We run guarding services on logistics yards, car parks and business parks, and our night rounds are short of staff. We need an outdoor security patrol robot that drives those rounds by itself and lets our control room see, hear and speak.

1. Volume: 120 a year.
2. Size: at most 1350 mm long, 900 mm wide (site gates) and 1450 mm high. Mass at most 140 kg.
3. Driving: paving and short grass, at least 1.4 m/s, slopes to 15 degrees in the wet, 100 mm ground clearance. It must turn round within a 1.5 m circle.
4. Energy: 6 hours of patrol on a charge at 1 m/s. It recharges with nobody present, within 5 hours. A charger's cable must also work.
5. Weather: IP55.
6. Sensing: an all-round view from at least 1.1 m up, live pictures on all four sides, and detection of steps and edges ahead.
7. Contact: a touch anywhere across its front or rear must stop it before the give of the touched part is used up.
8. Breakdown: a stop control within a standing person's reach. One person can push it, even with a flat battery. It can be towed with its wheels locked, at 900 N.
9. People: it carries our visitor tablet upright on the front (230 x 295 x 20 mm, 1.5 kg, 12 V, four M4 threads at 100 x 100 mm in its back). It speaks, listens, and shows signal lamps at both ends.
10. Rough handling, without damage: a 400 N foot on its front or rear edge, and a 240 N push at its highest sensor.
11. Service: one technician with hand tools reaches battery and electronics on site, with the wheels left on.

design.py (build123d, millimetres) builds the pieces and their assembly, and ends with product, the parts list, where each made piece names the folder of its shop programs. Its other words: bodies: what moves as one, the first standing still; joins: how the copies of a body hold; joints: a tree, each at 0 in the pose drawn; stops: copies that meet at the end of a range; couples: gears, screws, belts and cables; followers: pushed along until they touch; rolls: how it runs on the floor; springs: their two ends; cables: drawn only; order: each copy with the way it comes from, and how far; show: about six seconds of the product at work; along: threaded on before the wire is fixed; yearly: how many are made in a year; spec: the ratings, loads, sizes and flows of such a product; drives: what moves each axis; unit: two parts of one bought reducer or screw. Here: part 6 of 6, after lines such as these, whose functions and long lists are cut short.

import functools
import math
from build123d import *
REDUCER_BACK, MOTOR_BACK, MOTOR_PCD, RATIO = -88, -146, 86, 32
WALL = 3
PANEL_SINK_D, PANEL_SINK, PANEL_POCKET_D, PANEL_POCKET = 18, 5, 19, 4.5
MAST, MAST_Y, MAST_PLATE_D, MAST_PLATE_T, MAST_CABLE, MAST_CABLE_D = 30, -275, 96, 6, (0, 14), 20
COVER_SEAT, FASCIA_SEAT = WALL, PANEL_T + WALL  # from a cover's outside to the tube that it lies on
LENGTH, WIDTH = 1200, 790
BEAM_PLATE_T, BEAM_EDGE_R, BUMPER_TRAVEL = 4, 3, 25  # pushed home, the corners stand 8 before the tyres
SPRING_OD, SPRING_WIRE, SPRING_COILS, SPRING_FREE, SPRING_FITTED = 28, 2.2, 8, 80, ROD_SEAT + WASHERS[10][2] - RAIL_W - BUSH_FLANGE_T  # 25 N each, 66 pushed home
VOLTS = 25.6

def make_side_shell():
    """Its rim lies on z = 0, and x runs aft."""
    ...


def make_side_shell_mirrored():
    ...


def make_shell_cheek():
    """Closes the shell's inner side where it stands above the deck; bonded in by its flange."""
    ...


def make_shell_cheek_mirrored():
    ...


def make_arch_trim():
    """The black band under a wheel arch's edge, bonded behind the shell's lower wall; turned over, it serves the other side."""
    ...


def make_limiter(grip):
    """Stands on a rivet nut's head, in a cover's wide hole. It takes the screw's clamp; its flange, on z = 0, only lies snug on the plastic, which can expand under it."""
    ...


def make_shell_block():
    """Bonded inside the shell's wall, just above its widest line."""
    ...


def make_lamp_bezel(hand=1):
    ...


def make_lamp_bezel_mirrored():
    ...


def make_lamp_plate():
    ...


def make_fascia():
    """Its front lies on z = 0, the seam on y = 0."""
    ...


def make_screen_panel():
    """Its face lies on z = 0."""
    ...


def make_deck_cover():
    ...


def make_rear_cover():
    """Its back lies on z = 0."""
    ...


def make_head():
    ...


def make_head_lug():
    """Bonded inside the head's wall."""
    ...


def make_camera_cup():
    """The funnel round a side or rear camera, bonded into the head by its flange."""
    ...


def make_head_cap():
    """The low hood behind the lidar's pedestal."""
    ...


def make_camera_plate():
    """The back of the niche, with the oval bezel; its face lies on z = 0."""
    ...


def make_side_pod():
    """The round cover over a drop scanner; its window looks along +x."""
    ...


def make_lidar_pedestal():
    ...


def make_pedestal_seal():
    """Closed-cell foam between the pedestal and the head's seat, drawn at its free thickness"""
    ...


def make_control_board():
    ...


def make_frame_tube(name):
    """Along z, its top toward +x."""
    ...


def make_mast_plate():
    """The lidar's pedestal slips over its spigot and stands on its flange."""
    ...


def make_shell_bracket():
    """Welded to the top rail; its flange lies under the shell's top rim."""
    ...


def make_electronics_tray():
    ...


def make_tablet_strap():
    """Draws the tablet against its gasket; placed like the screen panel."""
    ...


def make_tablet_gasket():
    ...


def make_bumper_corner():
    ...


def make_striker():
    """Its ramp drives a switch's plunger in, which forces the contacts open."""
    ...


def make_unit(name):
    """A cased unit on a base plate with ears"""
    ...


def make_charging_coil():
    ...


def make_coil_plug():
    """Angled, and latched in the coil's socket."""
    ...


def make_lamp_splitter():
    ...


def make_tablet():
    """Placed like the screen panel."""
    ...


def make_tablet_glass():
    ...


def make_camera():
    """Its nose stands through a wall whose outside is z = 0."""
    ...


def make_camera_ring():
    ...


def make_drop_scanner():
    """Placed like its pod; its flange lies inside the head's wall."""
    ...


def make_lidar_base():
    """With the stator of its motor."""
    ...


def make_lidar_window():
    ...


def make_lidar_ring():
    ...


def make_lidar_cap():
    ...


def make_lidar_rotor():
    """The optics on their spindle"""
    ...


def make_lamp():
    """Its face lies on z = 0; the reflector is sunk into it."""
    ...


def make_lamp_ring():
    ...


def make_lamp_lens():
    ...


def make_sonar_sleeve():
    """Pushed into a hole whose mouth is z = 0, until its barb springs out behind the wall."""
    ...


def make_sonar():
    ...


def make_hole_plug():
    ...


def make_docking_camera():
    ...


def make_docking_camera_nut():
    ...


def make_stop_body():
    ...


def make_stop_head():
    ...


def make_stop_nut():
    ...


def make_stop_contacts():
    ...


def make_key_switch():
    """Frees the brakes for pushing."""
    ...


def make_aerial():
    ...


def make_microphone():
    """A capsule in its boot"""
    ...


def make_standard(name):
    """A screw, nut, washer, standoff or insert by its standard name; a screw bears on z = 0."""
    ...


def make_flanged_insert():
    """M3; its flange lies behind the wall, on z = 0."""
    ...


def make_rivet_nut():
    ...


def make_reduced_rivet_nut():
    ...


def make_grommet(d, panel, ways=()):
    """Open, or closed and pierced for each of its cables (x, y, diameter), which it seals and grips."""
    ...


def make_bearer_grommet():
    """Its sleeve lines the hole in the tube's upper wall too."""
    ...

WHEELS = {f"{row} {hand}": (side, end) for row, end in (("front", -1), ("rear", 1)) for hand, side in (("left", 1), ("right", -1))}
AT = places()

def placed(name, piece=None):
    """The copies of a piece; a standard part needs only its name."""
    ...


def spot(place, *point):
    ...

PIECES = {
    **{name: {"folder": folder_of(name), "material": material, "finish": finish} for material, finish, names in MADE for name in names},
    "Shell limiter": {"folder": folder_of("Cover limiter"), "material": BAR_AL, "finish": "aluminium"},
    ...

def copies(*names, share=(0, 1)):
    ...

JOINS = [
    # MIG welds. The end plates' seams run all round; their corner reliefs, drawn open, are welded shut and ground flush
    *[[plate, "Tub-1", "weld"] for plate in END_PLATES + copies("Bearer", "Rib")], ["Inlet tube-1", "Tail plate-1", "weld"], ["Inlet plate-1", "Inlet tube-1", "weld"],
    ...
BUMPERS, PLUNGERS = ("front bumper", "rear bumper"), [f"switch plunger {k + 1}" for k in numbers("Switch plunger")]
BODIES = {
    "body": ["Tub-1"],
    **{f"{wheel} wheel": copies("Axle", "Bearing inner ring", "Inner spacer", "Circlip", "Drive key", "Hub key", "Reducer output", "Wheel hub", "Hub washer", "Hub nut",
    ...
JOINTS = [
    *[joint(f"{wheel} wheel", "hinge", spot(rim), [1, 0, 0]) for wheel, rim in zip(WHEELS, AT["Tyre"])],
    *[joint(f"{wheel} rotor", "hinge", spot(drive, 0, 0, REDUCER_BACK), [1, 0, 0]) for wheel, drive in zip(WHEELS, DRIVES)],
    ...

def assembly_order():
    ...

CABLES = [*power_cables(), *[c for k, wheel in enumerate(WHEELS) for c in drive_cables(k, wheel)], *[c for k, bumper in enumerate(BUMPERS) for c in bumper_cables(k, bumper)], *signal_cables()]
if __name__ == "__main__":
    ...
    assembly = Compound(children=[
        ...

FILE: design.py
        *placed("Striker", make_striker()),  # Striker
        *placed("Striker screw"),  # Striker screw
        *placed("Bumper corner", make_bumper_corner()),  # Bumper corner
        *placed("Corner insert"),  # Corner insert
        *placed("Corner screw"),  # Corner screw
        *placed("Sonar sleeve", make_sonar_sleeve()),  # Sonar sleeve
        *placed("Sonar", make_sonar()),  # Sonar
        *placed("Hole plug", make_hole_plug()),  # Hole plug
        *placed("Docking camera", make_docking_camera()),  # Docking camera
        *placed("Docking camera nut", make_docking_camera_nut()),  # Docking camera nut

        *placed("Frame foot", make_frame_tube("Frame foot")),  # Frame foot
        *placed("Base rail", make_frame_tube("Base rail")),  # Base rail
        *placed("Post shoe", make_frame_tube("Post shoe")),  # Post shoe
        *placed("Front post", make_frame_tube("Front post")),  # Front post
        *placed("Rear post", make_frame_tube("Rear post")),  # Rear post
        *placed("Top rail", make_frame_tube("Top rail")),  # Top rail
        *placed("Tail post", make_frame_tube("Tail post")),  # Tail post
        *placed("Deck rail", make_frame_tube("Deck rail")),  # Deck rail
        *placed("Upper fascia bar", make_frame_tube("Upper fascia bar")),  # Upper fascia bar
        *placed("Lower fascia bar", make_frame_tube("Lower fascia bar")),  # Lower fascia bar
        *placed("Cover bar", make_frame_tube("Cover bar")),  # Cover bar
        *placed("Mast bearer", make_frame_tube("Mast bearer")),  # Mast bearer
        *placed("Mast", make_frame_tube("Mast")),  # Mast
        *placed("Mast plate", make_mast_plate()),  # Mast plate
        *placed("Mast grommet", make_grommet(MAST_CABLE_D, MAST_PLATE_T)),  # Mast grommet
        *placed("Bearer grommet", make_bearer_grommet()),  # Bearer grommet
        *placed("Shell bracket", make_shell_bracket()),  # Shell bracket
        *placed("Bracket nut", make_reduced_rivet_nut()),  # Bracket nut
        *placed("Tray rivet nut", make_rivet_nut()),  # Tray rivet nut
        *placed("Fascia rivet nut", make_reduced_rivet_nut()),  # Fascia rivet nut
        *placed("Cover rivet nut", make_reduced_rivet_nut()),  # Cover rivet nut
        *placed("Frame washer"),  # Frame washer
        *placed("Frame bolt"),  # Frame bolt
        *placed("Electronics tray", make_electronics_tray()),  # Electronics tray
        *placed("Tray standoff"),  # Tray standoff
        *placed("Computer", make_unit("Computer")),  # Computer
        *placed("Network switch", make_unit("Network switch")),  # Network switch
        *placed("Converter", make_unit("Converter")),  # Converter
        *placed("Fuse box", make_unit("Fuse box")),  # Fuse box
        *placed("Router", make_unit("Router")),  # Router
        *placed("Amplifier", make_unit("Amplifier")),  # Amplifier
        *placed("Inertial unit", make_unit("Inertial unit")),  # Inertial unit
        *placed("Control board", make_control_board()),  # Control board
        *placed("Tray unit screw"),  # Tray unit screw
        *placed("Tray screw"),  # Tray screw

        *placed("Head", make_head()),  # Head
        *placed("Camera cup", make_camera_cup()),  # Camera cup
        *placed("Head lug", make_head_lug()),  # Head lug
        *placed("Head insert"),  # Head insert
        *placed("Head screw"),  # Head screw
        *placed("Head cap", make_head_cap()),  # Head cap
        *placed("Cap screw"),  # Cap screw
        *placed("Camera plate", make_camera_plate()),  # Camera plate
        *placed("Camera plate screw"),  # Camera plate screw
        *placed("Camera plate nut", make_flanged_insert()),  # Camera plate nut
        *placed("Camera", make_camera()),  # Camera
        *placed("Camera ring", make_camera_ring()),  # Camera ring
        *placed("Side pod", make_side_pod()),  # Side pod
        *placed("Pod insert"),  # Pod insert
        *placed("Drop scanner", make_drop_scanner()),  # Drop scanner
        *placed("Pod screw"),  # Pod screw
        *placed("Stop button body", make_stop_body()),  # Stop button body
        *placed("Stop button head", make_stop_head()),  # Stop button head
        *placed("Stop button nut", make_stop_nut()),  # Stop button nut
        *placed("Stop button contacts", make_stop_contacts()),  # Stop button contacts
        *placed("Key switch", make_key_switch()),  # Key switch
        *placed("Key switch nut", make_stop_nut()),  # Key switch nut
        *placed("Key switch contacts", make_stop_contacts()),  # Key switch contacts
        *placed("Aerial", make_aerial()),  # Aerial
        *placed("Pedestal seal", make_pedestal_seal()),  # Pedestal seal
        *placed("Lidar pedestal", make_lidar_pedestal()),  # Lidar pedestal
        *placed("Lidar base", make_lidar_base()),  # Lidar base
        *placed("Lidar window", make_lidar_window()),  # Lidar window

        *placed("Lidar ring", make_lidar_ring()),  # Lidar ring
        *placed("Lidar cap", make_lidar_cap()),  # Lidar cap
        *placed("Lidar rotor", make_lidar_rotor()),  # Lidar rotor
        *placed("Lidar screw"),  # Lidar screw
        *placed("Pedestal screw"),  # Pedestal screw

        *placed("Fascia", make_fascia()),  # Fascia
        *placed("Fascia screw"),  # Fascia screw
        *placed("Microphone", make_microphone()),  # Microphone
        *placed("Screen panel", make_screen_panel()),  # Screen panel
        *placed("Panel insert"),  # Panel insert
        *placed("Tablet gasket", make_tablet_gasket()),  # Tablet gasket
        *placed("Tablet", make_tablet()),  # Tablet
        *placed("Tablet glass", make_tablet_glass()),  # Tablet glass
        *placed("Tablet strap", make_tablet_strap()),  # Tablet strap
        *placed("Tablet screw"),  # Tablet screw
        *placed("Strap screw"),  # Strap screw
        *placed("Panel limiter", make_limiter(FASCIA_SEAT - PANEL_SINK)),  # Panel limiter
        *placed("Panel screw"),  # Panel screw
        *placed("Deck cover", make_deck_cover()),  # Deck cover
        *placed("Rear cover", make_rear_cover()),  # Rear cover
        *placed("Charging coil", make_charging_coil()),  # Charging coil
        *placed("Coil plug", make_coil_plug()),  # Coil plug
        *placed("Cover limiter", make_limiter(WALL)),  # Cover limiter
        *placed("Cover screw"),  # Cover screw
        *placed("Left shell", make_side_shell()),  # Left shell
        *placed("Right shell", make_side_shell_mirrored()),  # Right shell
        *placed("Left cheek", make_shell_cheek()),  # Left cheek
        *placed("Right cheek", make_shell_cheek_mirrored()),  # Right cheek
        *placed("Arch trim", make_arch_trim()),  # Arch trim
        *placed("Lamp splitter", make_lamp_splitter()),  # Lamp splitter
        *placed("Shell block", make_shell_block()),  # Shell block
        *placed("Block insert"),  # Block insert
        *placed("Block screw"),  # Block screw
        *placed("Block peg"),  # Block peg
        *placed("Shell limiter", make_limiter(WALL)),  # Shell limiter
        *placed("Shell screw"),  # Shell screw
        *placed("Lamp bezel", make_lamp_bezel()),  # Lamp bezel
        *placed("Lamp bezel mirrored", make_lamp_bezel_mirrored()),  # Lamp bezel mirrored
        *placed("Lamp", make_lamp()),  # Lamp
        *placed("Lamp lens", make_lamp_lens()),  # Lamp lens
        *placed("White lamp ring", make_lamp_ring()),  # White lamp ring
        *placed("Red lamp ring", make_lamp_ring()),  # Red lamp ring
        *placed("Blue lamp ring", make_lamp_ring()),  # Blue lamp ring
        *placed("Lamp nut", make_standard("ISO4035 M12")),  # Lamp nut
        *placed("Lamp plate", make_lamp_plate()),  # Lamp plate
        *placed("Lamp plate screw"),  # Lamp plate screw
        *placed("Lamp plate nut"),  # Lamp plate nut
    ])

MOTOR_RATED, MOTOR_PEAK, MOTOR_RPM, REDUCER_GIVES = 0.8, 2, 3000, 0.94  # N m, and the reducer's efficiency
product = {
    "name": "Outdoor security patrol robot",
    "yearly": 120,
    "pieces": PIECES,
    "bodies": BODIES,
    "joins": JOINS,
    "joints": JOINTS,
    "couples": [{"follows": f"{wheel} rotor", "drive": f"{wheel} wheel", "ratio": RATIO, "between": copies("Reducer input", "Reducer output", share=(k, 4)), "unit": True}
                for k, wheel in enumerate(WHEELS)],
    "drives": [*[{"joint": f"{wheel} wheel", "by": copies("Motor stator", "Motor rotor", share=(k, 4)), "rated": round(MOTOR_RATED * RATIO * REDUCER_GIVES),
                  "peak": round(MOTOR_PEAK * RATIO * REDUCER_GIVES), "speed": MOTOR_RPM * 6 // RATIO, "brake": True} for k, wheel in enumerate(WHEELS)],
               {"joint": "lidar scan", "by": copies("Lidar base", "Lidar rotor"), "rated": 0.02, "peak": 0.05, "speed": 3600}],
    "rolls": {"along": [0, -1, 0], "wheels": [[f"{wheel} wheel", tyre] for wheel, tyre in zip(WHEELS, copies("Tyre"))]},
    "stops": [stop for k, bumper in enumerate(BUMPERS) for stop in (
        {"joint": bumper, "at": 0, "between": [copies("Stop washer")[2 * k], copies("Bumper rail")[k]]},
        {"joint": bumper, "at": BUMPER_TRAVEL, "between": [copies("Seat washer")[2 * k], copies("Guide block")[2 * k]]})],
    "springs": [{"copy": copy, "from": ["body", spot(at, 0, 0, SPRING_FITTED)], "to": [BUMPERS[k // 2], spot(at)]} for k, (copy, at) in enumerate(zip(copies("Bumper spring"), AT["Bumper spring"]))],
    "followers": [{"joint": plunger, "between": [copy, striker], "toward": -1} for plunger, copy, striker in zip(PLUNGERS, copies("Switch plunger"), copies("Striker"))],
    "cables": CABLES,
    "order": assembly_order(),
    "show": [
        {"move": {"roll": 900, "lidar scan": 1080}, "seconds": 2.5},
        {"light": True, "move": {"lidar scan": 1440}, "seconds": 0.8},
        {"move": {"front bumper": BUMPER_TRAVEL, "lidar scan": 1620}, "seconds": 0.4},
        {"move": {"front bumper": 0, "roll": 0, "lidar scan": 2520}, "seconds": 2.3},
    ],
    # Watts on patrol: computer, network and sensors 119, drivers and amplifier idling 13, fans, relays and ultrasonic heads 17, brakes held at half voltage 16, lamps at half 14,
    # and 49 to roll on paving at 1 m/s: 228. Nine tenths of the 1536 Wh last 6 hours; on grass, which takes 130 W to roll on, 4.5
    # Boards and open units lie in the gasketed tub, which breathes through cowls and drains at its ends; each unit outside it is sealed itself
    "spec": {"size": [LENGTH, WIDTH, 1300], "grams": 115000, "volts": VOLTS, "watts": 230, "ip": 55, "run_hours": 6,
             "loads": [{"joint": "front left wheel", "newton_metres": 60},  # the drive's peak
                       {"on": "Lidar pedestal-1", "newtons": 240, "way": [0, 1, 0]},
                       *[{"on": eye, "newtons": 450, "way": [0, -1, 0]} for eye in copies("Tow eye")],  # towed with the brakes on
                       {"on": "Beam top-1", "newtons": 400, "way": [0, 0, -1]}]},  # a foot on the bumper
}
